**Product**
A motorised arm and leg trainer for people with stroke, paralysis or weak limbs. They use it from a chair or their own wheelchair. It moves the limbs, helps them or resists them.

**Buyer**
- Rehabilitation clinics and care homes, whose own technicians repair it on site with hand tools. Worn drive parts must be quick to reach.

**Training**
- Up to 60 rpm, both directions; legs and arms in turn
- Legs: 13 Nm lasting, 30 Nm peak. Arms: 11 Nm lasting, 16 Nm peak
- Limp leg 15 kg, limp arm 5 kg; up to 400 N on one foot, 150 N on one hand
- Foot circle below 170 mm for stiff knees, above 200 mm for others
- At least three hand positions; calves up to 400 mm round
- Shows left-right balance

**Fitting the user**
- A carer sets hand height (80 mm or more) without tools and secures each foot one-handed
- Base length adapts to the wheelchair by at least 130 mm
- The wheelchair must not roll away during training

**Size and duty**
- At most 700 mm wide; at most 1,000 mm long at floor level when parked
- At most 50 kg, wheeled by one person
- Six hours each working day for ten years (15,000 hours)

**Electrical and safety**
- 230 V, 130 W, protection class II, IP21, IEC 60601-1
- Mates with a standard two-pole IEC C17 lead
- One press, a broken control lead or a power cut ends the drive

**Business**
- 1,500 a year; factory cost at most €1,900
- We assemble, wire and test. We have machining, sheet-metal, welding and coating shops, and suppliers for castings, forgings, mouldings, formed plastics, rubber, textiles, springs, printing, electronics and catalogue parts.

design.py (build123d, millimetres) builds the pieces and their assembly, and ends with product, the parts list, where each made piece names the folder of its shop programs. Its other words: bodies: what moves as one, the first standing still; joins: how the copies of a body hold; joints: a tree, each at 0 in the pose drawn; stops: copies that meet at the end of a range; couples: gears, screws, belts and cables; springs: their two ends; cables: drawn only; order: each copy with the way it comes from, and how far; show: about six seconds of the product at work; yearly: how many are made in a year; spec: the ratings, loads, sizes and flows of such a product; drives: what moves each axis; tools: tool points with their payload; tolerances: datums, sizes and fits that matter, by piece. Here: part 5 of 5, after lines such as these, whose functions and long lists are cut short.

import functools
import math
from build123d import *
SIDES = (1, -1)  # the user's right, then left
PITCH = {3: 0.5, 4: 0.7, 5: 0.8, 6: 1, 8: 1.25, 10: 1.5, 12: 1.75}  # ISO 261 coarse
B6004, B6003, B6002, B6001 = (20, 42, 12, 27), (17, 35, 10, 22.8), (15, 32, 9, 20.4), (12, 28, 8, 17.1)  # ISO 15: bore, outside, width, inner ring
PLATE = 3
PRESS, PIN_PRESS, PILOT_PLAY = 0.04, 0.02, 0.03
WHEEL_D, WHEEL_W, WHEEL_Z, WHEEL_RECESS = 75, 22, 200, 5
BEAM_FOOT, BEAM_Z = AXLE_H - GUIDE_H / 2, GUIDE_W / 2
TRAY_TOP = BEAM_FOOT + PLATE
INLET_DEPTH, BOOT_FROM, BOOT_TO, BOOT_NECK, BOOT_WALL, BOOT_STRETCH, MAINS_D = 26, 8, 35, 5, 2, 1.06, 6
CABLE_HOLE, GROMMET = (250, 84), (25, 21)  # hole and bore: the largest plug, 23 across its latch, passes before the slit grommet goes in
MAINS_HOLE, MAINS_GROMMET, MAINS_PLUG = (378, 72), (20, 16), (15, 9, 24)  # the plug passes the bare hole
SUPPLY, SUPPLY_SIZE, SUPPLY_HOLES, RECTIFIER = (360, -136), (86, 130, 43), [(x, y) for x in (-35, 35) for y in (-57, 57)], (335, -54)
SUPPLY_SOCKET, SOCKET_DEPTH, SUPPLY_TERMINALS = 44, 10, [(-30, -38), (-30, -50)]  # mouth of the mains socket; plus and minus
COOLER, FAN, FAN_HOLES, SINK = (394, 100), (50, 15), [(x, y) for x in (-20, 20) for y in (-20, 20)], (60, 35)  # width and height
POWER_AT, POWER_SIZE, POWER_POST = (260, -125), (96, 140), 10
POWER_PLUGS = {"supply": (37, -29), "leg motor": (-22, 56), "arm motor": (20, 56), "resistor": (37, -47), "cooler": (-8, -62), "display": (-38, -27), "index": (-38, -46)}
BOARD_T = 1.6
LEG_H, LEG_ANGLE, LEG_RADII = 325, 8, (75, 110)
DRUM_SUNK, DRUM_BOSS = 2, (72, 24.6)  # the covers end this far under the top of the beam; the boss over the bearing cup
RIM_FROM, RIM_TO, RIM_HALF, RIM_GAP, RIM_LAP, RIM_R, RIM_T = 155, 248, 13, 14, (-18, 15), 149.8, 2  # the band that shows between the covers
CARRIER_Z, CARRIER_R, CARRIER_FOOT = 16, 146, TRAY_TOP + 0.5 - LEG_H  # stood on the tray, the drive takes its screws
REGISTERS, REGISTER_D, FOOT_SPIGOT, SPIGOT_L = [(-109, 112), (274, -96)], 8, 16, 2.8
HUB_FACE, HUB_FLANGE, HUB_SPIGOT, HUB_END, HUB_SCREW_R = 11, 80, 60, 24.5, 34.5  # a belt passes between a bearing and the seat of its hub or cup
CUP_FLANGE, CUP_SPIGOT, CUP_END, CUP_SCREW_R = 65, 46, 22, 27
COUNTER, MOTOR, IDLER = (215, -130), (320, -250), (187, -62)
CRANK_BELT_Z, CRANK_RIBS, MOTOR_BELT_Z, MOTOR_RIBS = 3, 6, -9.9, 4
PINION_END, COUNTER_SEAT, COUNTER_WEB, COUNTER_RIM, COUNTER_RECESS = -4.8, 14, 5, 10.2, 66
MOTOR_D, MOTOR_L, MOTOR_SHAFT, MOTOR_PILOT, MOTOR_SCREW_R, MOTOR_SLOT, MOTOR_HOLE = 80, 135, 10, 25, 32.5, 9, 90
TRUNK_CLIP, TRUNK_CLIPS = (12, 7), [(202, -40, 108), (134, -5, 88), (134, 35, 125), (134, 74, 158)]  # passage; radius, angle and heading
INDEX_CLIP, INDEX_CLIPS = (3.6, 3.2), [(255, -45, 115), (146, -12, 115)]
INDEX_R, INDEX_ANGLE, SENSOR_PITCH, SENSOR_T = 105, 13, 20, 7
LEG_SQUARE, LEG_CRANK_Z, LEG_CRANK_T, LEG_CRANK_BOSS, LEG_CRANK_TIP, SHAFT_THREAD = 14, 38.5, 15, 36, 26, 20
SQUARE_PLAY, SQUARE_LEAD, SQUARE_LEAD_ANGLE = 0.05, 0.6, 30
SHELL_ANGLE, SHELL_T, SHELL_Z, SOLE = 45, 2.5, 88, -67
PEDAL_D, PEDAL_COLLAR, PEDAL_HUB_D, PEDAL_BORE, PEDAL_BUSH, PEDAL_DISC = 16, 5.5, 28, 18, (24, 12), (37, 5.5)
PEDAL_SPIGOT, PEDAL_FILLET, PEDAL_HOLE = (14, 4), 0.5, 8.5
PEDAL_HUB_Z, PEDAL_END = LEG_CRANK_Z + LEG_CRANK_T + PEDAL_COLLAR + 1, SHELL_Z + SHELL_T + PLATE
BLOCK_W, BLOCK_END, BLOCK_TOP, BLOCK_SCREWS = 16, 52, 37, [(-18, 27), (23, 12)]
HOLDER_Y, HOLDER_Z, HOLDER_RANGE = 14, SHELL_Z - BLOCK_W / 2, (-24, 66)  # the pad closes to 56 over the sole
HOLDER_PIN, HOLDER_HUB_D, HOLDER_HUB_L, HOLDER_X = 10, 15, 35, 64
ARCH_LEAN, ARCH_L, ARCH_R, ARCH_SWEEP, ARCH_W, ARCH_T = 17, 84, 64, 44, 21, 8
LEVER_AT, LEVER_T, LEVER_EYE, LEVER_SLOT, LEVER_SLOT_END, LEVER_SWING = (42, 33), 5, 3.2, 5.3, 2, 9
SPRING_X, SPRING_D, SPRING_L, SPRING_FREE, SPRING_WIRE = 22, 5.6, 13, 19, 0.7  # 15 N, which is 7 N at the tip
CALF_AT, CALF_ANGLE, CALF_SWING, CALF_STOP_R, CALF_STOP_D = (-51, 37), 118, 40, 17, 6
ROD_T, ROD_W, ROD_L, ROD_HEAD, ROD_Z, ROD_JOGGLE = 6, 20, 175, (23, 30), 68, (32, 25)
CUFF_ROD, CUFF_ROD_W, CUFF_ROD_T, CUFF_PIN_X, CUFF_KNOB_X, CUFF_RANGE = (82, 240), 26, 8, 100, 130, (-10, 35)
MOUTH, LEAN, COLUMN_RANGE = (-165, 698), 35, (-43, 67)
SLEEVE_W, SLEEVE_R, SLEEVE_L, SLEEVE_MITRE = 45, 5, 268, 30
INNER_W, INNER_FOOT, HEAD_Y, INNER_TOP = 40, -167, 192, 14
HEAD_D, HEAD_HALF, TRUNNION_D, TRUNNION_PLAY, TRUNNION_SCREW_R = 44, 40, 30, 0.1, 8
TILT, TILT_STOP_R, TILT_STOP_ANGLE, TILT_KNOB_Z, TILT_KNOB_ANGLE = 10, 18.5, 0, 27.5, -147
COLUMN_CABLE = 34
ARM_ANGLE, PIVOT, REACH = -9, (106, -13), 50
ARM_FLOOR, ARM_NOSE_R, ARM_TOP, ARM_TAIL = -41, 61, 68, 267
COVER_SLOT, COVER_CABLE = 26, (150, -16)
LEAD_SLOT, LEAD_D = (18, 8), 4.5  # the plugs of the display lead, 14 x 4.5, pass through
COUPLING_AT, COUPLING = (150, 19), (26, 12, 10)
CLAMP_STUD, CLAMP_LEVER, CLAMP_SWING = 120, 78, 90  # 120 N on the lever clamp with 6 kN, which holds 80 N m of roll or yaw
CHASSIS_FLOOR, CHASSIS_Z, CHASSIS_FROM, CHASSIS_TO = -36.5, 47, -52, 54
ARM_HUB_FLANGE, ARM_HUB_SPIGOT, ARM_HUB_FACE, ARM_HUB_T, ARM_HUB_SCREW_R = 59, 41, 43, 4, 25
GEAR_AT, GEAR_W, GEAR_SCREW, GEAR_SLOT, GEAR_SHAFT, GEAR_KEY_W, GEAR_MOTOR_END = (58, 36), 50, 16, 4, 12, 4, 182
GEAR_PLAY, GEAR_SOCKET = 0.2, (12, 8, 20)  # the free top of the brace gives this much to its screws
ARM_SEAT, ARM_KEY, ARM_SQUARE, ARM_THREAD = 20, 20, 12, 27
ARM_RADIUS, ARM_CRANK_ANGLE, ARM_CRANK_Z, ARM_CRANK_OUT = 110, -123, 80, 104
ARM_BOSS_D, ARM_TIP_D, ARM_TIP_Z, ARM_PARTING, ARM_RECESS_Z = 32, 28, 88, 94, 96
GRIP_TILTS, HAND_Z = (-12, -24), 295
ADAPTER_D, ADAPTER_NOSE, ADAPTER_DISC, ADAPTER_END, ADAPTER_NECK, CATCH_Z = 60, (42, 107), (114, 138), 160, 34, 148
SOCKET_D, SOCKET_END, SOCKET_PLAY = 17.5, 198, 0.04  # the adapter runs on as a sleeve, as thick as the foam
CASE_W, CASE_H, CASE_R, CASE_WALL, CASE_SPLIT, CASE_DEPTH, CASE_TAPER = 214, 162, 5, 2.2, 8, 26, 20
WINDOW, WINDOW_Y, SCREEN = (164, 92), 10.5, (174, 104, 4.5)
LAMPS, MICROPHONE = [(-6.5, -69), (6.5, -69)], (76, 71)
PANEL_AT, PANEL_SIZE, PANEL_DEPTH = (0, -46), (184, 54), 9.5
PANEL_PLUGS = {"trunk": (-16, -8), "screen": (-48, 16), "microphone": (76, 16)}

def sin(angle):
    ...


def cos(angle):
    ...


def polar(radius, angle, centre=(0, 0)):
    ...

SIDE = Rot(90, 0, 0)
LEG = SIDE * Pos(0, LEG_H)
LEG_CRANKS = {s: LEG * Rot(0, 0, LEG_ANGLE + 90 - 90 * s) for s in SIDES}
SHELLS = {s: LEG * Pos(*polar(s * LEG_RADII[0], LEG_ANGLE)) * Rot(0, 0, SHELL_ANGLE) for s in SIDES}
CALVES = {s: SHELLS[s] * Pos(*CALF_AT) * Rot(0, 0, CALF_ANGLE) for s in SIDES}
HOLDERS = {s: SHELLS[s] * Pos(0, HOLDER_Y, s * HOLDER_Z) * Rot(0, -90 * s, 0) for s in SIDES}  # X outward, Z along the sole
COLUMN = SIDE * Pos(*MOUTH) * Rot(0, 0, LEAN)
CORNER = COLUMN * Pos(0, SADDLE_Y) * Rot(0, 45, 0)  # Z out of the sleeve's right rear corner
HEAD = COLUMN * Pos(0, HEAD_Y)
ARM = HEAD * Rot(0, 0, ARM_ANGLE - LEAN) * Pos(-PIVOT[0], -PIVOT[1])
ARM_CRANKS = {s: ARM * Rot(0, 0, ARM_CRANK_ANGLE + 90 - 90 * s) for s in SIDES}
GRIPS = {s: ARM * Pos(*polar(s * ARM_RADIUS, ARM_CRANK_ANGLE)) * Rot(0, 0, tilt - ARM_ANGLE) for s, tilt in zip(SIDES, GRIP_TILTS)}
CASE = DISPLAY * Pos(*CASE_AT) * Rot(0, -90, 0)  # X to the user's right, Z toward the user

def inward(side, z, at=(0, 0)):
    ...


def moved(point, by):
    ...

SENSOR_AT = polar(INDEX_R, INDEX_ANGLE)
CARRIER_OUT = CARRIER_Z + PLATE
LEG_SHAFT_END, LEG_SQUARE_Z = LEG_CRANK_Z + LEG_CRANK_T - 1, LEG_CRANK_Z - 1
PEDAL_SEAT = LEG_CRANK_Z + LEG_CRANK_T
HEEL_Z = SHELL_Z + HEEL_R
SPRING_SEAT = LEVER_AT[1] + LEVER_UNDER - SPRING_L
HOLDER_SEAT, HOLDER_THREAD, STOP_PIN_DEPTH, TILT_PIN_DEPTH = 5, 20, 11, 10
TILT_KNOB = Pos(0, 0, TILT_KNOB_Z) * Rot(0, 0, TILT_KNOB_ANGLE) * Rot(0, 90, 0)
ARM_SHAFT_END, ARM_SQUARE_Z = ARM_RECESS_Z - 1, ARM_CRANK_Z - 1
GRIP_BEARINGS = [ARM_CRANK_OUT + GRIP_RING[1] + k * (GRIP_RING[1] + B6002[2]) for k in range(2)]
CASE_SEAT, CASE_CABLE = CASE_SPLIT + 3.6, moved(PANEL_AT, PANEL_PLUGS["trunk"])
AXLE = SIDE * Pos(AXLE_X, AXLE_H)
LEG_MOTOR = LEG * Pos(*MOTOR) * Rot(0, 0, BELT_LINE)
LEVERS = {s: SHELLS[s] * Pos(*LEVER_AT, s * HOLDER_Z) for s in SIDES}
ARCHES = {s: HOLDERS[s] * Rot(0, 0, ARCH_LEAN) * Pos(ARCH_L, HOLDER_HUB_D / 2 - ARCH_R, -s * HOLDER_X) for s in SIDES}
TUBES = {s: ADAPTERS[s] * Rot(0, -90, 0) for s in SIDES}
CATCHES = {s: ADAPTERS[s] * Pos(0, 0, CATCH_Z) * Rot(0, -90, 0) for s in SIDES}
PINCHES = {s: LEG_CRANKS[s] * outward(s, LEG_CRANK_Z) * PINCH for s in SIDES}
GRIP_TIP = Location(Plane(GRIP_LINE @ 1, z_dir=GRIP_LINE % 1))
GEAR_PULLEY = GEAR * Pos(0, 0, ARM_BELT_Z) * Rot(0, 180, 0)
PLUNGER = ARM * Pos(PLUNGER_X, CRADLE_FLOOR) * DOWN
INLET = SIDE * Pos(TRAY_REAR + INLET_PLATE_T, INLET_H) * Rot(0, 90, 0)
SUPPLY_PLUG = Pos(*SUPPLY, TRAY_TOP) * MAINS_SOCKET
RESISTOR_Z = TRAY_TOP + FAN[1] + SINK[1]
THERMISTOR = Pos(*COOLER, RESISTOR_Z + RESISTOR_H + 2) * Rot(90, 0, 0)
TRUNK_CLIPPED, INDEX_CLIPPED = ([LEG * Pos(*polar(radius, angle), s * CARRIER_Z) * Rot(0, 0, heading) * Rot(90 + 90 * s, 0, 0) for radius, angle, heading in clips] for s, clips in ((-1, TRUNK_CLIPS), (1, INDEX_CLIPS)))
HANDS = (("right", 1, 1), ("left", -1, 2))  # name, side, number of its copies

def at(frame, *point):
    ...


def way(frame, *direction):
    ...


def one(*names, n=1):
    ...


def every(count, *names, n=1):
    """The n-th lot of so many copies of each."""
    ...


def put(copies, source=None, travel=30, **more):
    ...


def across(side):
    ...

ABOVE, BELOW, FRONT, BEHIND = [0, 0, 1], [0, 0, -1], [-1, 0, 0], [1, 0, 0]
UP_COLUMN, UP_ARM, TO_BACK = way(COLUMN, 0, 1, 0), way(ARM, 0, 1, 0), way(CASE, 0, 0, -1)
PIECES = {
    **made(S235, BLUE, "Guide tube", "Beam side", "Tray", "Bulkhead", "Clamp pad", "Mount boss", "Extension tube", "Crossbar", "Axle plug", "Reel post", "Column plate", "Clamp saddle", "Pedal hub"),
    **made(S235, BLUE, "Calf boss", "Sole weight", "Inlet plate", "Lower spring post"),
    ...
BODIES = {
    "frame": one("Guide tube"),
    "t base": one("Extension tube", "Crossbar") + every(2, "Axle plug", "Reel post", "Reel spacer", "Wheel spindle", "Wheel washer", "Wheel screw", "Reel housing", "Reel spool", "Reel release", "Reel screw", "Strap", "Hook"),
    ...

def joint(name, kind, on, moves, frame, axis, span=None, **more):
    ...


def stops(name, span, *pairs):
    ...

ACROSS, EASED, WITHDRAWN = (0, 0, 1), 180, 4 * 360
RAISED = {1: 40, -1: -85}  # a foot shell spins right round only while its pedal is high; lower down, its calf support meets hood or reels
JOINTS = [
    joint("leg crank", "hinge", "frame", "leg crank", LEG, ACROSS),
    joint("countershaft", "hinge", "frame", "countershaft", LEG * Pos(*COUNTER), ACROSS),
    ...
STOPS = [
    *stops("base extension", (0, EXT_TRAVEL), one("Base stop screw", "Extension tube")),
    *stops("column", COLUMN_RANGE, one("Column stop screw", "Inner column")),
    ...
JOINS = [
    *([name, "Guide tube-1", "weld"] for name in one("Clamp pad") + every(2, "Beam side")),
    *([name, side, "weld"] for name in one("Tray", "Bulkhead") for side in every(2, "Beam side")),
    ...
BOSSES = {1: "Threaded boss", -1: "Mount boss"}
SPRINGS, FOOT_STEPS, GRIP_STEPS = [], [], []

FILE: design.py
for hand, s, n in HANDS:
    shell, band, bow, lever, plate, ear = (f"{hand.title()} {name}-1" for name in ("foot shell", "heel band", "holder arm", "release lever", "carrier", "arm side"))
    BODIES.update({
        f"{hand} base clamp": one("Base clamp screw", n=n),
        f"{hand} wheel": one("Wheel centre", "Wheel tyre", n=n),
        f"{hand} pedal": [shell, band] + every(2, "Pedal bush", "Block screw", n=n)
        + one("Pedal hub", "Doubler", "Calf boss", "Sole weight", "Sole grip", "Holder block", "Holder pin", "Holder stop pin", "Lever pin", "Lever spring", "Calf pin", "Calf washer", "Calf screw with thread lock", "Calf stop pin", n=n),
        f"{hand} holder": [bow] + one("Holder hub", "Ratchet wheel", "Instep pad", n=n),
        f"{hand} lever": [lever, f"Lever tip-{n}"],
        f"{hand} calf": one("Calf rod", n=n),
        f"{hand} cuff": one("Cuff rod", "Cuff pin", "Cuff shell", "Cuff pad", "Cuff band", n=n),
        f"{hand} calf knob": one("Calf knob", n=n),
        f"{hand} grip": one("Grip adapter", "Grip clip", "Grip catch", "Neck screw with thread lock", "Grip tube", "Grip skin", "Grip end", n=n) + every(2, "Grip bearing outer", n=n),
    })
    JOINTS += [
        joint(f"{hand} wheel", "hinge", "t base", f"{hand} wheel", AXLE * Pos(0, 0, s * (WHEEL_Z + 8)), ACROSS),
        joint(f"{hand} pedal", "hinge", "leg crank", f"{hand} pedal", SHELLS[s] * Pos(0, 0, s * HOLDER_Z), ACROSS, holds_by="hand",
              after={"leg crank": RAISED[s], "right pedal" if s < 0 else "left pedal": -RAISED[s]}),
        joint(f"{hand} release", "hinge", f"{hand} pedal", f"{hand} lever", LEVERS[s], ACROSS, (0, LEVER_SWING)),
        joint(f"{hand} foot holder", "hinge", f"{hand} pedal", f"{hand} holder", HOLDERS[s] * Pos(0, 0, -s * HOLDER_X), ACROSS, HOLDER_RANGE,
              after={f"{hand} release": LEVER_SWING}, holds_by=[lever, f"Ratchet wheel-{n}"]),
        joint(f"{hand} calf hinge", "hinge", f"{hand} pedal", f"{hand} calf", CALVES[s] * Pos(0, 0, s * SHELL_Z), ACROSS, (-CALF_SWING, 0), holds_by="hand"),
        joint(f"{hand} calf length", "slide", f"{hand} calf", f"{hand} cuff", CALVES[s] * Pos(CUFF_KNOB_X, 0, s * ROD_Z), (1, 0, 0), CUFF_RANGE,
              after={f"{hand} calf knob": EASED}, holds_by=one("Calf knob", "Calf rod", n=n)),
        joint(f"{hand} calf knob", "screw", f"{hand} cuff", f"{hand} calf knob", CALVES[s] * inward(s, ROD_Z, (CUFF_KNOB_X, 0)), ACROSS, (0, 2 * EASED), pitch=PITCH[6]),
        joint(f"{hand} grip", "hinge", "arm crank", f"{hand} grip", GRIPS[s] * Pos(0, 0, s * GRIP_BEARINGS[1]), ACROSS, holds_by="hand"),
    ]
    STOPS += [
        *stops(f"{hand} release", (0, LEVER_SWING), [lever, f"Ratchet wheel-{n}"], [lever, f"Holder block-{n}"]),
        *stops(f"{hand} foot holder", HOLDER_RANGE, one("Holder stop pin", "Ratchet wheel", n=n)),
        *stops(f"{hand} calf hinge", (-CALF_SWING, 0), one("Calf stop pin", "Calf rod", n=n)),
        *stops(f"{hand} calf length", CUFF_RANGE, one("Cuff pin", "Calf rod", n=n), one("Calf knob", "Calf rod", n=n)),
    ]
    JOINS += [
        *([name, f"Beam side-{n}", "weld"] for name in every(3, BOSSES[s])),
        *([name, plate, "weld"] for name in every(4, "Collar nut", n=n)),
        *([name, shell, "weld"] for name in [band] + one("Doubler", "Pedal hub", "Sole weight", n=n)),
        *([name, f"Pedal hub-{n}", "press"] for name in every(2, "Pedal bush", n=n)),
        [bow, f"Holder hub-{n}", "weld"], [f"Instep pad-{n}", bow, "glue"], [f"Hinge stop pin-{n}", ear, "weld"], [f"Lever tip-{n}", lever, "glue"], [f"Sole grip-{n}", shell, "glue"],
        *([*one(a, b, n=n), kind] for a, b, kind in (
            ("Ratchet wheel", "Holder hub", "weld"), ("Holder stop pin", "Holder block", "press"), ("Lever pin", "Holder block", "press"), ("Calf boss", "Doubler", "weld"), ("Calf stop pin", "Doubler", "weld"),
            ("Cuff pin", "Cuff rod", "press"), ("Cuff shell", "Cuff rod", "weld"), ("Cuff pad", "Cuff shell", "glue"),
            ("Cuff band", "Cuff shell", "glue"),  # only on the wings; its long end is unwound to take the leg
            ("Crank cap", "Arm crank", "press"), ("Grip clip", "Grip adapter", "snap"), ("Grip skin", "Grip tube", "glue"), ("Grip end", "Grip tube", "press"))),
    ]
    SPRINGS.append({"copy": f"Lever spring-{n}", "from": [f"{hand} pedal", at(SHELLS[s], SPRING_X, SPRING_SEAT, s * HOLDER_Z)], "to": [f"{hand} lever", at(SHELLS[s], SPRING_X, SPRING_SEAT + SPRING_L, s * HOLDER_Z)]})
    out, back, toe, sole = across(s), across(-s), way(SHELLS[s], 1, 0, 0), way(SHELLS[s], 0, 1, 0)
    FOOT_STEPS += [
        {"group": f"{hand} holder", "steps": [
            put(one("Holder hub", n=n)), put(one("Ratchet wheel", n=n), way(SHELLS[s], -1, 0, 0), 10), put([bow], sole), put(one("Instep pad", n=n), way(ARCHES[s], *polar(-1, 90 - ARCH_SWEEP / 2), 0), 60)]},
        {"group": f"{hand} lever", "steps": [put([lever]), put(one("Lever tip", n=n), way(SHELLS[s], -1, 0, 0), 20)]},
        {"group": f"{hand} block", "steps": [
            put(one("Holder block", n=n)), put(one("Holder stop pin", n=n), toe, 15), put([f"@{hand} holder"], toe, 40), put(one("Holder pin", n=n), toe, 70),
            put(one("Lever spring", n=n), sole), put([f"@{hand} lever"], sole), put(one("Lever pin", n=n), back, 20)]},
        {"group": f"{hand} cuff", "steps": [
            put(one("Cuff rod", n=n)), put(one("Cuff shell", n=n), out), put(one("Cuff pin", n=n), back, 12), put(one("Cuff pad", n=n), out, 60), put(one("Cuff band", n=n), in_place="wound")]},
        {"group": f"{hand} foot", "steps": [
            put([shell]), put([band], way(SHELLS[s], -1, 0, 0), 80), put(one("Doubler", n=n), out), put(one("Pedal hub", n=n), back, 40), put(one("Calf stop pin", n=n), out, 15),
            put(one("Calf boss", n=n), out), put(one("Sole weight", n=n), way(SHELLS[s], 0, -1, 0)), put(one("Sole grip", n=n), sole),
            put([f"Pedal bush-{2 * n - 1}"], back, 20), put([f"Pedal bush-{2 * n}"], out, 20),
            put([f"@{hand} block"], sole, 60), put(every(2, "Block screw", n=n), out), put(one("Calf rod", n=n), back), put(one("Calf pin", n=n), back),
            put(one("Calf washer", n=n), out), put(one("Calf screw with thread lock", n=n), out), put([f"@{hand} cuff"], out, 80), put(one("Calf knob", n=n), back)]},
        put(one("Crank sleeve", n=n), out, 40), put(one("Leg crank", n=n), out), put(one("Leg crank washer", n=n), out), put(one("Leg crank screw with thread lock", n=n), out),
        put(one("Pinch screw with thread lock", n=n), way(PINCHES[s], 0, 0, 1)), put(one("Pedal axle", n=n), out), put([f"@{hand} foot"], out, 60), put(one("Pedal disc", n=n), out), put(one("Pedal screw with thread lock", n=n), out, 70),
    ]
    GRIP_STEPS += [
        put(one("Arm sleeve", n=n), out, 50), put(one("Arm crank", n=n), out), put(one("Arm crank washer", n=n), out), put(one("Arm crank screw with thread lock", n=n), out, 40), put(one("Crank cap", n=n), out),
        {"group": f"{hand} adapter", "steps": [
            put(one("Grip axle", n=n)), put(one("Grip bearing outer", "Grip bearing inner", n=2 * n), back, 50), put(one("Grip ring", n=2 * n), back, 40),
            put(one("Grip bearing outer", "Grip bearing inner", n=2 * n - 1), back, 40), put(one("Grip adapter", n=n), out, 40), put(one("Grip clip", n=n), back), put(one("Grip ring", n=2 * n - 1), back)]},
        put([f"@{hand} adapter"], out), put(one("Grip washer", n=n), back, 10), put(one("Grip screw with thread lock", n=n), back, 20),
        {"group": f"{hand} grip", "steps": [put(one("Grip tube", n=n)), put(one("Grip skin", n=n), along=f"Grip tube-{n}"), put(one("Grip end", n=n), way(TUBES[s] * GRIP_TIP, 0, 0, 1))]},
        put([f"@{hand} grip"], out, 70), put(one("Grip catch", n=n), way(CATCHES[s], 0, 0, 1)), put(one("Neck screw with thread lock", n=n), way(CATCHES[s], 0, 0, -1)),
    ]


def both(count, *names, travel=30, inside=False):
    """Steps that bring the same pieces in from the right and from the left."""
    return [put(every(count, name, n=n), across(-s if inside else s), travel) for name in names for hand, s, n in HANDS]


def carrier_steps(hand, s, n):
    return [put([f"{hand.title()} carrier-1"]), put(every(4, "Collar nut", n=n), across(s)), put(every(2, "Index clip") if s > 0 else every(4, "Trunk clip"), across(-s))]


def hub_steps(hand, s, n):
    return [put(one("Bearing cup", "Crank hub", n=n), across(s), 50), put(every(4, "Hub screw", n=n) + every(3, "Cup screw", n=n), across(s))]


def bearing_steps(name):
    return [put(one(f"{name} outer", f"{name} inner", n=n), across(s), 50) for hand, s, n in HANDS]


def plate_steps(hand, s, n):
    return [put(one("Column plate", n=n), across(s), 40), put(every(4, "Ring washer", n=n), across(s)), put(every(4, "Ring screw", n=n), across(s))]


def sleeve_steps(hand, s, n):
    return [put(every(2, "Column washer", n=n), across(s)), put(every(2, "Column screw with thread lock", n=n), across(s))]


def arm_side_steps(hand, s, n):
    return [{"group": f"{hand} arm side", "steps": [put(one(f"{hand.title()} arm side")), put(one("Hinge stop pin", n=n), across(s))]}, put([f"@{hand} arm side"], across(s), 50),
            put(every(2, "Side washer", n=n), across(s)), put(every(2, "Side screw", n=n), across(s))]


RIGHT, LEFT = across(1), across(-1)
COVER_FOOT = SIDE * Pos(83, 125, RIM_HALF) * Rot(0, 0, 7)  # the right drum cover tips out about its foot, clear of the sleeve, and lifts over the beam's side
#   The leg belts are laid on while the right carrier is off. The motor's pulley goes into its slack belt, and the motor is then drawn back in its slots.
#   To change them, the drive stays in the beam and the column on its left plate: off come the right hood, crank, column plate, drum cover, hub and cup,
#   and each belt is passed over the bare bearing, through the 9 mm between it and the carrier.
#   The arm belt hangs on the gearmotor's pulley; the loose arm pulley is laid into it, and the shaft pushed through before its hubs centre it.
# The leads come finished. The two trunk leads and the index lead are laid in their clips before the right carrier goes on, and their plugs are passed
# through the bare holes of beam and column; the slit grommets go in after them
# Each weldment leaves the line to be coated after its last weld
ORDER = [
    put(one("Guide tube")), put(one("Clamp pad"), ABOVE),
    {"group": "tray", "steps": [
        put(one("Tray")), put(one("Rectifier nut") + every(4, "Board standoff"), BELOW), put(every(2, "Foot nut"), ABOVE), put(every(2, "Hood nut"), BEHIND, 8), put(every(2, "Hood nut", n=2), FRONT, 8)]},
    put(["@tray"], BEHIND),
    *(step for hand, s, n in HANDS for step in ({"group": f"{hand} beam side", "steps": [put(one("Beam side", n=n)), put(every(3, BOSSES[s]), across(-s))]},
                                             put([f"@{hand} beam side"], path=[[0, -16 * s, 0], [0, 0, 130]]))),
    put(one("Bulkhead"), ABOVE, 100), put(every(2, "Rubber foot"), BELOW),
    {"group": "t base", "steps": [
        put(one("Crossbar")), put(one("Extension tube"), BEHIND), *both(1, "Axle plug"), put(every(2, "Reel post"), ABOVE, 60),
        *(put(one("Wheel spindle", "Wheel centre", "Wheel tyre", n=n), across(s)) for hand, s, n in HANDS), *both(1, "Wheel washer", "Wheel screw", travel=40),
        put(every(2, "Reel spacer"), ABOVE), *(put(one("Reel housing", "Reel spool", "Reel release", "Strap", n=n), ABOVE) for hand, s, n in HANDS), put(every(2, "Reel screw"), ABOVE, 45),
        *(put(one("Hook", n=n), along=f"Strap-{n}") for hand, s, n in HANDS)]},
    put(["@t base"], FRONT, 310), put(every(2, "Base clamp screw") + one("Base stop screw"), ABOVE),
    {"group": "leg drive", "steps": [
        *carrier_steps(*HANDS[1]), *hub_steps(*HANDS[1]), put(every(3, "Carrier spacer", "Foot spacer") + every(2, "Register post"), RIGHT),
        {"group": "idler", "steps": [put(one("Idler stud")), *(put(one("Idler bearing outer", "Idler bearing inner", n=n), RIGHT) for n in (2, 1)), put(one("Idler roller"), RIGHT), put(one("Idler clip"), FRONT, 20)]},
        put(["@idler"], RIGHT), put(every(3, "Carrier screw", n=2) + ["Idler washer-2"], LEFT), put(["Idler screw with thread lock-2"], LEFT),
        {"group": "leg shaft", "steps": [put(one("Leg shaft")), put(one("Leg key"), way(LEG_CRANKS[1], 1, 0, 0)), put(one("Crank pulley"), RIGHT, 70), put(one("Index magnet"), RIGHT), *bearing_steps("Leg bearing")]},
        put(["@leg shaft"], RIGHT, 70),
        {"group": "countershaft", "steps": [put(one("Countershaft")), put(one("Counter pulley"), LEFT), *bearing_steps("Counter bearing")]},
        put(["@countershaft"], RIGHT, 40), put(one("Motor belt"), in_place="wound"), put(one("Crank belt"), in_place="wound"),
        {"group": "right carrier", "steps": [*carrier_steps(*HANDS[0]), put(one("Index sensor"), LEFT), put(every(2, "Sensor screw"), LEFT)]},
        put(["@right carrier"], RIGHT, 60), put(every(3, "Carrier screw") + ["Idler washer-1"], RIGHT), put(["Idler screw with thread lock-1"], RIGHT), *hub_steps(*HANDS[0]),
        {"group": "left cover", "steps": [put(one("Left drum cover")), put(one("Rim band"), RIGHT, 40)]},
        put(["@left cover"], LEFT, 80), put(every(2, "Drum screw", n=2), LEFT), *plate_steps(*HANDS[1])]},
    put(["@leg drive"], ABOVE, 160), put(every(3, "Mount screw"), LEFT, 40), put(every(3, "Mount adjuster"), RIGHT), put(every(3, "Adjuster screw"), RIGHT, 45),
    *both(1, "Carrier grommet", "Beam grommet"),
    {"group": "inlet", "steps": [put(one("Inlet plate")), put(one("Mains inlet"), BEHIND, 40), put(one("Inlet boot"), FRONT, 25)]},
    put(["@inlet"], BEHIND, 50), put(every(2, "Inlet screw"), BEHIND), put(one("Mains grommet"), RIGHT),
    {"group": "leg motor", "steps": [put(one("Leg motor", "Leg motor shaft")), put(one("Motor pulley"), RIGHT), put(one("Motor pulley screw with thread lock"), way(LEG_MOTOR, 1, 0, 0))]},
    put(["@leg motor"], LEFT, 60), put(every(4, "Motor screw with thread lock"), RIGHT, 60),
    put(one("Power supply", "Rectifier", "Brake fan", "Power board"), ABOVE, 100), put(one("Mains plug"), LEFT, 12),
    {"group": "brake", "steps": [put(one("Brake heat sink")), put(one("Brake resistor"), ABOVE), put(every(4, "Resistor screw"), ABOVE), put(one("Brake thermistor"), ABOVE)]},
    put(["@brake"], ABOVE, 100), put(every(4, "Supply screw", "Fan screw"), BELOW), put(one("Rectifier screw") + every(4, "Board screw"), ABOVE),
    {"group": "sleeve", "steps": [
        {"group": "saddle", "steps": [put(one("Clamp saddle")), put(one("Saddle nut"), way(CORNER, 0, 0, -1))]},
        put(one("Column sleeve")), put(every(2, "Column bush"), RIGHT, 50), put(["@saddle"], way(CORNER, 0, 0, 1)), put(one("Column stop nut", "Lower spring post"), LEFT)]},
    put(["@sleeve"], UP_COLUMN, 100), *sleeve_steps(*HANDS[1]),
    put(one("Right drum cover"), turn={"at": at(COVER_FOOT, 0, 0, 0), "axis": way(COVER_FOOT, 1, 0, 0), "angle": 7}, path=[[0, -6, 0], [0, -2.5, DRUM_SUNK + 1.5], [0, -60, 0]]),
    put(every(2, "Drum screw"), RIGHT), *plate_steps(*HANDS[0]), *sleeve_steps(*HANDS[0]), put(one("Small column bolt"), RIGHT, 70), put(one("Small column nut"), LEFT),
    put(one("Right hood", "Left hood"), ABOVE, 110), put(every(2, "Hood screw"), FRONT), put(every(2, "Hood screw", n=2), BEHIND),
    {"group": "column", "steps": [
        put(one("Inner column")), put(one("Column head"), UP_COLUMN), put(one("Tilt lug"), RIGHT), put(one("Upper spring post"), LEFT), put(one("Column grommet"), way(COLUMN, 1, 0, 0)), put(one("Trunnion"), RIGHT, 90),
        {"group": "cradle", "steps": [put(one("Cradle")), put(one("Plunger nut"), way(PLUNGER, 0, 0, 1)), *both(1, "Slide nut", travel=10, inside=True)]},
        put(["@cradle"], way(ARM, -1, 0, 0), 150), *both(2, "Trunnion screw with thread lock"), put(one("Tilt sector"), RIGHT), put(every(2, "Sector screw with thread lock"), UP_ARM, 60),
        put(one("Cradle bar"), UP_ARM), *both(1, "Slide pad"), put(one("Tilt stop pin"), LEFT), put(one("Tilt knob"), way(HEAD * TILT_KNOB, 0, 0, 1)), put(one("Plunger body", "Plunger pin"), way(PLUNGER, 0, 0, 1))]},
    put(["@column"], UP_COLUMN, 180), put(one("Column stop screw"), LEFT), put(one("Gas spring tube", "Gas spring rod"), LEFT), put(one("Column knob"), way(CORNER, 0, 0, 1)),
    {"group": "arm drive", "steps": [
        put(one("Chassis")), put(one("Motor brace"), UP_ARM, 80), *both(2, "Side nut", travel=8, inside=True),
        {"group": "gearmotor", "steps": [put(one("Arm gearmotor", "Arm gearmotor shaft")), put(one("Gearmotor key"), way(GEAR_PULLEY, 1, 0, 0)), put(one("Gearmotor pulley"), LEFT, 40), put(one("Gearmotor pulley screw with thread lock"), way(ARM, 0, -1, 0))]},
        put(["@gearmotor"], UP_ARM, 60), *both(4, "Gearmotor screw with thread lock", travel=50), put(one("Arm pulley"), UP_ARM, 80), put(one("Arm belt"), in_place="wound"),
        {"group": "arm shaft", "steps": [put(one("Arm shaft")), put(one("Arm key"), way(ARM_CRANKS[1], 1, 0, 0))]},
        put(["@arm shaft"], LEFT, 160), put(one("Arm pulley screw with thread lock"), way(ARM_CRANKS[1], 0, -1, 0)),
        *(step for hand, s, n in HANDS for step in ({"group": f"{hand} arm hub", "steps": [put(one("Arm hub", n=n)), put(one("Arm bearing outer", "Arm bearing inner", n=n), across(-s))]}, put([f"@{hand} arm hub"], across(s), 60))),
        *both(3, "Arm hub screw"), put(one("Lead coupling"), UP_ARM)]},
    put(["@arm drive"], UP_ARM, 60), *both(1, "Slide bush", "Slide screw with thread lock"), put(one("Clamp nut"), RIGHT),
    {"group": "arm cover", "steps": [put(one("Arm cover")), put(["Cable grommet-1"], UP_ARM)]},
    put(["@arm cover"], UP_ARM, 120), *both(2, "Side spacer"),
    *arm_side_steps(*HANDS[1]), put(one("Clamp sleeve"), LEFT), put(one("Reach lever"), LEFT, CLAMP_STUD + 10),
    {"group": "display", "steps": [
        put(one("Display front")), put(one("Screen", "Microphone", "Stop key", "Pause key", "Start key"), TO_BACK), put(one("Display board"), TO_BACK), put(every(4, "Panel screw"), TO_BACK),
        {"group": "display back", "steps": [put(one("Display back")), put(every(4, "Case insert") + ["Cable grommet-2"], TO_BACK)]},
        put(["@display back"], TO_BACK), put(every(4, "Case screw"), TO_BACK), put(one("Display bracket"), TO_BACK, 50), put(every(4, "Bracket screw"), TO_BACK)]},
    put(["Friction washer-2"], RIGHT, 10), put(["@display"], RIGHT), put(["Friction washer-1"], RIGHT, 10), *arm_side_steps(*HANDS[0]),
    *(step for hand, s, n in HANDS for step in (
        put([f"Hinge washer-{2 * n - 1}"], across(s)), put(one("Hinge screw with thread lock", n=n), across(s)),
        put(one("Disc spring", n=n), across(-s), 15), put([f"Hinge washer-{2 * n}"], across(-s), 15), put(one("Hinge nut", n=n), across(-s), 15))),
    *GRIP_STEPS, *FOOT_STEPS,
]


def pedalling(legs, arms):
    """Both cranks forward."""
    return {"leg crank": -legs, "right pedal": legs, "left pedal": legs, "arm crank": -arms, "right grip": arms, "left grip": arms}


def run(body, frame, *stations):
    """Points of a cable on one body: each station is a point and the cable's direction there."""
    return [[body, at(frame, *point), way(frame, *direction)] for point, direction in stations]


def cable(diameter, *runs):
    return {"d": diameter, "finish": "black rubber", "through": [point for stretch in runs for point in stretch]}


def from_plug(name, *stations):
    return run("frame", FLOOR, ((*moved(POWER_AT, POWER_PLUGS[name]), BEAM_FOOT + POWER_POST + BOARD_T + PLUG_H), ABOVE), *stations)


def through_beam(name, place, last):
    """From a plug of the power board through the first cable hole, at a place in its bore."""
    x, z = moved(CABLE_HOLE, place)
    return from_plug(name, ((x, -BEAM_Z - 8, z), LEFT), ((x, last, z), LEFT))


def up_column(start, beside, side, lane):
    """Through the clips on the left carrier, up the column in a coil that gives its travel, and out under its head."""
    clipped = [point for clip in TRUNK_CLIPPED for point in run("frame", clip, ((0, beside, TRUNK_CLIP[1] / 2), (1, 0, 0)))]
    angles = [90 * k + math.copysign(90, lane) for k in range(1, 4 * COIL_TURNS)]
    coil = [((COIL_R * cos(a), COIL_FOOT + COIL_PITCH * k / 4, COIL_R * sin(a)), (-sin(a), COIL_PITCH / math.tau / COIL_R, cos(a))) for k, a in enumerate(angles)]
    return (run("frame", LEG, ((*start, -12), (-0.6, 0.8, 0))) + clipped + run("frame", COLUMN, ((0, 5 - SLEEVE_L, side), (0, 1, 0)), ((0, INNER_FOOT + COLUMN_RANGE[0] - 4, side), (0, 1, 0)))
            + run("column", COLUMN, ((0, COIL_FOOT - 45, math.copysign(COIL_R, lane)), (0, 1, 0)), *coil, ((-4, HEAD_Y - 66, lane), (0, 1, 0)), ((INNER_W / 2, HEAD_Y - COLUMN_CABLE, lane), (1, 0.45, 0))))

def panel_plug(name):
    return (*moved(PANEL_AT, PANEL_PLUGS[name]), -PANEL_DEPTH - BOARD_T - 3)


FLOOR, PLUG_H, OUT_OF_CASE, INTO_CASE = Location(), 8, (0, 0, -1), (0, 0, 1)
MAINS_X, MAINS_H = MAINS_HOLE
COIL_R, COIL_PITCH, COIL_TURNS, COIL_FOOT = 11, 65, 3, -85


def terminal(x, y):
    """The tip of one of the rectifier's four tabs."""
    return (*moved(RECTIFIER, (9 * x, 9 * y)), TRAY_TOP + 20), BELOW


PLUS, MINUS = ((*moved(SUPPLY, p), TRAY_TOP + SUPPLY_SIZE[2] + 8) for p in SUPPLY_TERMINALS)


# Supply rails
#   230 V AC, 0.6 A, 1.8 A at the peak: inlet, with its two fuses and two-pole switch -> mains plug -> power supply; 2 x 0.75 mm2, sheathed from boot to plug (class II, so there is no earth wire)
#   25 V DC, regulated, 10 A lasting and 16 A for 10 s: power supply -> one diode of the rectifier, which keeps the 30 V of braking out of the supply; 2.5 mm2
#   24 V DC: 5.1 A with one drive at the lasting torque that the controller allows at 60 rpm, 14.6 A at the leg drive's peak; the arm drive makes 60 rpm at its rated torque
#       rectifier and the supply's minus -> power board J1 (23 A), fuse and reservoir; 2.5 mm2. The controls work the legs or the arms under load, not both at once
#   motor rail: 24 V through relay K1 (16 A) -> both bridges
#   12 V DC, 0.01 A: regulator on the power board -> gate drivers
#   5 V DC, 1 A: converter on the power board -> both controllers, stop latch, encoders, index sensor, screen
# Loads and inputs
#   leg motor, 7 A, 14 A peak, and its encoder: gate drivers U1 and U2, Q1 to Q4 and controller, J2; 4 x 0.75 + 4 x 0.14 mm2
#   arm motor, 5.6 A, 7 A peak, and its encoder: gate drivers U4 and U5, Q5 to Q8 and controller, J3; 4 x 0.75 + 4 x 0.14 mm2, up the column to the socket on the motor
#   brake resistor, 6.4 A pulsed at 30 V: chopper Q10, J4; 2 x 1 mm2 (the motors brake; there is no holding brake)
#   brake fan, 0.06 A, and thermistor: Q11 and controller, J7; 2 x 0.14 mm2 each. 70 W of braking bring the resistor to 85 C; above 90 the controller eases the resistance
#   display board and screen, 0.6 A, with the serial line: J5; 6 x 0.25 mm2, up the column to a coupling in the arm unit
#   stop key: its contact opens RUN, in the same cable. That, a broken core, a power cut or a motor current past its peak clears the latch U8,
#       which drops K1 and inhibits the bridges; only the start key, on a core of its own, sets it again
#   crank index sensor: controller, J6; 3 x 0.14 mm2
#   screen and microphone: display board J2 and J3
CABLES = [
    cable(MAINS_D, run("frame", INLET, ((0, 0, -INLET_DEPTH), OUT_OF_CASE), ((0, 0, -BOOT_TO - BOOT_NECK), OUT_OF_CASE)), run("frame", FLOOR, ((MAINS_X, -CARRIER_OUT - 2, MAINS_H), RIGHT), ((MAINS_X, -48, MAINS_H), RIGHT)),
          run("frame", SUPPLY_PLUG, ((0, 0, MAINS_PLUG[2] - SOCKET_DEPTH), OUT_OF_CASE))),
    cable(3.5, run("frame", FLOOR, (PLUS, ABOVE), ((338, -150, 88), LEFT), ((344, -80, 80), (0, 1, -0.5)), terminal(1, -1))),
    cable(3.5, from_plug("supply", ((304, -110, 80), (0.3, 1, 0)), terminal(-1, -1))),
    cable(3.5, from_plug("supply", ((299, -162, 78), (0.3, -0.5, 1)), ((316, -178, 92), (1, -0.6, 0)), (MINUS, BELOW))),
    cable(6, through_beam("leg motor", (-5, 0), BEAM_Z + 10), run("frame", FLOOR, ((248, 105, 78), LEFT), ((MOTOR[0] - MOTOR_D / 2, 138, MOTOR[1] + LEG_H), BEHIND))),
    cable(5, through_beam("resistor", (0, -6.5), BEAM_Z + 8), run("frame", FLOOR, ((270, 60, 108), (0.6, 0, 1)), ((320, 60, 128), BEHIND), ((385, 50, 112), (1, -0.1, -0.8)), ((COOLER[0], COOLER[1] - 44, RESISTOR_Z + 12), (0, 0.4, -1)))),
    cable(2.5, through_beam("cooler", (-5.5, -6), BEAM_Z + 8), run("frame", FLOOR, ((262, 66, 45), (0.7, 0.3, -1)), ((320, 72, TRAY_TOP + 4), BEHIND), ((COOLER[0] - FAN[0] / 2, COOLER[1] - 12, TRAY_TOP + 7), BEHIND))),
    cable(2.5, through_beam("cooler", (5.5, -6), BEAM_Z + 8), run("frame", FLOOR, ((272, 68, 108), (0.6, 0, 1)), ((320, 68, 126), BEHIND), ((385, 66, 108), (1, 0.4, -0.5))), run("frame", THERMISTOR, ((0, 0, 15), (0, 0, -1)))),
    cable(3, through_beam("index", (-3, 6.5), -CARRIER_Z), run("frame", LEG, ((222, -222, 4), (-0.8, 0.6, 0))),
          *(run("frame", clip, ((0, 0, INDEX_CLIP[1] / 2), (1, 0, 0))) for clip in INDEX_CLIPPED), run("frame", LEG, ((*polar(-7, INDEX_ANGLE + 90, SENSOR_AT), 14.4), (-0.5, 1, 0)))),
    cable(6, through_beam("arm motor", (4.5, 0), -CARRIER_Z - 2), up_column((200, -215), 2.5, -12.5, -3),
          run("arm unit", ARM, ((GEAR_MOTOR_END + 7, GEAR_AT[1] - 16 - GEAR_SOCKET[1], CHASSIS_Z - GEAR_W / 2), (0, 1, 0)))),
    cable(LEAD_D, through_beam("display", (2.4, 6.5), -CARRIER_Z - 2), up_column((206, -210), -3, -7, 3.5),
          run("arm unit", ARM, ((190, 0, -20), (0.2, 1, -0.6)), ((COUPLING_AT[0] + COUPLING[0] / 2, COUPLING_AT[1], COUPLING[2] / 2 - CHASSIS_Z), (-1, 0, 0)))),
    cable(LEAD_D, run("arm unit", ARM, ((COUPLING_AT[0] - COUPLING[0] / 2, COUPLING_AT[1], COUPLING[2] / 2 - CHASSIS_Z), (-1, 0, 0)), ((122, 32, -30), (0.3, 1, 0.6)),
                      ((COVER_CABLE[0], ARM_TOP - 10, COVER_CABLE[1]), (0, 1, 0)), ((COVER_CABLE[0], ARM_TOP + 4, COVER_CABLE[1]), (0, 1, 0)), ((190, 104, COVER_CABLE[1]), (0.8, 0.6, 0))),
          run("display", CASE, ((*CASE_CABLE, -CASE_DEPTH - 3), INTO_CASE), (panel_plug("trunk"), INTO_CASE))),
    cable(2, run("display", CASE, (panel_plug("screen"), OUT_OF_CASE), ((PANEL_PLUGS["screen"][0], -19, -21), (0, 1, 0)), ((PANEL_PLUGS["screen"][0], -2, -CASE_WALL - SCREEN[2]), INTO_CASE))),
    *(cable(1, run("display", CASE * Pos(s, 0), (panel_plug("microphone"), OUT_OF_CASE), ((76, -20, -19), (0, 1, 0)), ((76, 60, -11), (0, 1, 0)), ((*MICROPHONE, -CASE_WALL - 3), INTO_CASE))) for s in SIDES),
]


def round_fit(diameter, z, size, ra, centre=(0, 0), **more):
    return {"at": [centre[0] + diameter / 2, centre[1], z], "size": size, "ra": ra, **more}


def square_fit(flats, within, *heights):
    """The four faces of a square. Those of shaft and crank together scatter the fit by about 0.03 either way."""
    return [{"at": [*(round(v, 3) for v in polar(flats / 2, 90 * k)), z], "place": within} for z in heights for k in range(4)]


K6, PULLEY_FIT_Z = [0, 0.014], PINION_END - COUNTER_WEB / 2  # bearing journals, near ISO 286 k6
BROACHED, MILLED = 0.01, 0.02
FITS = {
    **{f"{hand.title()} carrier": [round_fit(size, PLATE / 2, "H8", 1.6, place, position=zone)
                                   for place, size, zone in (((0, 0), HUB_SPIGOT, 0.05), (COUNTER, CUP_SPIGOT, 0.07), *((p, REGISTER_D, 0.08) for p in REGISTERS))] for hand, s, n in HANDS},
    "Register post": [round_fit(REGISTER_D - PIN_PRESS, s * (CARRIER_Z + 1), "h7", 1.6) for s in SIDES],
    "Crank hub": [round_fit(B6004[1], HUB_FACE + 5, "H7", 1.6), round_fit(HUB_SPIGOT - PILOT_PLAY, CARRIER_Z + 1, "h7", 1.6)],
    "Bearing cup": [round_fit(B6001[1], HUB_FACE + 5, "H7", 1.6), round_fit(CUP_SPIGOT - PILOT_PLAY, CARRIER_Z + 1, "h7", 1.6)],
    "Idler stud": [round_fit(B6001[0], CRANK_BELT_Z, "h6", 0.8)],
    "Idler roller": [round_fit(B6001[1] - PIN_PRESS, 0, "H6", 0.8)],
    "Leg crank": square_fit(LEG_SQUARE, BROACHED, LEG_CRANK_T / 2)[1::2],
    "Holder block": [{"at": [BLOCK_END - HOLDER_SEAT / 2, HOLDER_Y + HOLDER_PIN / 2, 0], "size": "H7", "ra": 1.6}],
    "Pedal axle": [round_fit(PEDAL_D - 0.05, PEDAL_END - 5, "h7", 0.8), round_fit(PEDAL_SPIGOT[0] - 0.05, PEDAL_SEAT - 2, "h8", 1.6)],
    "Trunnion": [round_fit(TRUNNION_D - TRUNNION_PLAY, 0, "h8", 1.6)],
    "Column head": [round_fit(TRUNNION_D, 0, "H8", 1.6)],
    "Arm crank": square_fit(ARM_SQUARE, BROACHED, ARM_TIP_Z) + [round_fit(B6002[0] + PILOT_PLAY, ARM_RECESS_Z, "H7", 1.6, (ARM_RADIUS, 0))],
    "Grip axle": [round_fit(B6002[0], GRIP_BEARINGS[1], K6, 0.8)],
    "Grip adapter": [round_fit(B6002[1], GRIP_BEARINGS[1], "H7", 1.6), round_fit(SOCKET_D, ADAPTER_END + 10, "H7", 1.6)],
    "Grip tube": [{"at": [ADAPTER_END + 10, (SOCKET_D - SOCKET_PLAY) / 2, 0], "size": "h7", "ra": 0.8}],
    "Arm hub": [round_fit(B6003[1], ARM_HUB_FACE + 5, "H7", 1.6)],
    "Counter pulley": [round_fit(COUNTER_SEAT, PULLEY_FIT_Z, "H6", 0.8)],
    "Leg shaft": [round_fit(B6004[0], s * (HUB_FACE + 5), K6, 0.8) for s in SIDES] + square_fit(LEG_SQUARE - SQUARE_PLAY, MILLED, *(s * (LEG_SQUARE_Z + 7) for s in SIDES)),
    "Countershaft": [round_fit(B6001[0], s * (HUB_FACE + 5), K6, 0.8) for s in SIDES] + [round_fit(COUNTER_SEAT + PRESS, PULLEY_FIT_Z, "h6", 0.8)],
    "Arm shaft": [round_fit(B6003[0], s * (ARM_HUB_FACE + 5), K6, 0.8) for s in SIDES] + square_fit(ARM_SQUARE + PRESS, MILLED, *(s * (ARM_SQUARE_Z + 7) for s in SIDES)),
}

product = {
    "name": "Motorised arm and leg rehabilitation trainer",
    "yearly": 1500,
    "pieces": PIECES,
    "bodies": BODIES,
    "joins": JOINS,
    "joints": JOINTS,
    "stops": STOPS,
    "couples": [
        {"follows": "countershaft", "drive": "leg crank", "between": one("Countershaft", "Crank pulley"), "belt": "Crank belt-1"},
        {"follows": "idler", "drive": "leg crank", "between": one("Idler roller", "Crank pulley"), "belt": "Crank belt-1", "crossed": True},
        {"follows": "leg rotor", "drive": "countershaft", "between": one("Motor pulley", "Counter pulley"), "belt": "Motor belt-1"},
        {"follows": "arm output", "drive": "arm crank", "between": one("Gearmotor pulley", "Arm pulley"), "belt": "Arm belt-1"},
    ],
    "springs": SPRINGS,
    "tolerances": {name: {"general": "ISO 2768-mK", "features": features} for name, features in FITS.items()},
    "drives": [
        {"joint": "leg crank", "by": one("Leg motor", "Leg motor shaft"), "rated": 13, "peak": 30, "speed": 360, "brake": False},
        {"joint": "arm crank", "by": one("Arm gearmotor", "Arm gearmotor shaft"), "rated": 11, "peak": 16, "speed": 360, "brake": False},
    ],
    "tools": [  # the two sides balance; one limb alone asks 11 N m of the leg drive (16 in the outer hole) and 5.4 of the arm drive
        *({"on": f"Pedal axle-{n}", "at": at(SHELLS[s], 0, 0, s * HOLDER_Z), "payload_kg": 15} for hand, s, n in HANDS),  # a limp leg
        *({"on": f"Grip tube-{n}", "at": at(GRIPS[s], 0, 0, s * HAND_Z), "payload_kg": 5} for hand, s, n in HANDS),  # a limp arm
    ],
    "cables": CABLES,
    "order": ORDER,
    "show": [
        {"move": {"right release": LEVER_SWING, "left release": LEVER_SWING}, "seconds": 0.2},
        {"move": {"right foot holder": 48, "left foot holder": 48}, "seconds": 0.5},
        {"move": {"right foot holder": -12, "left foot holder": -12}, "seconds": 0.5},
        {"move": {"right release": 0, "left release": 0, "column knob": EASED, "tilt knob": WITHDRAWN, "plunger": 5, "reach lever": CLAMP_SWING}, "seconds": 0.2},
        {"move": {"column": 50, "arm tilt": TILT, "arm reach": REACH / 2, "display tilt": 10}, "seconds": 0.8},
        {"move": {"column knob": 0, "tilt knob": 0, "plunger": 0, "reach lever": 0}, "seconds": 0.2},
        {"move": pedalling(720, 720), "seconds": 4, "steady": True},
    ],
    "spec": {
        "grams": 43000, "volts": 230, "watts": 130, "ip": 21,
        "loads": [
            {"joint": "leg crank", "newton_metres": 30},
            {"joint": "arm crank", "newton_metres": 16},
            {"on": "Right foot shell-1", "newtons": 400, "way": way(SHELLS[1], 0, -1, 0), "at": at(SHELLS[1], 0, SOLE + SHELL_T, HEEL_Z)},
            {"on": "Grip tube-1", "newtons": 150, "way": BELOW, "at": at(GRIPS[1], 0, 0, HAND_Z)},
        ],
    },
}
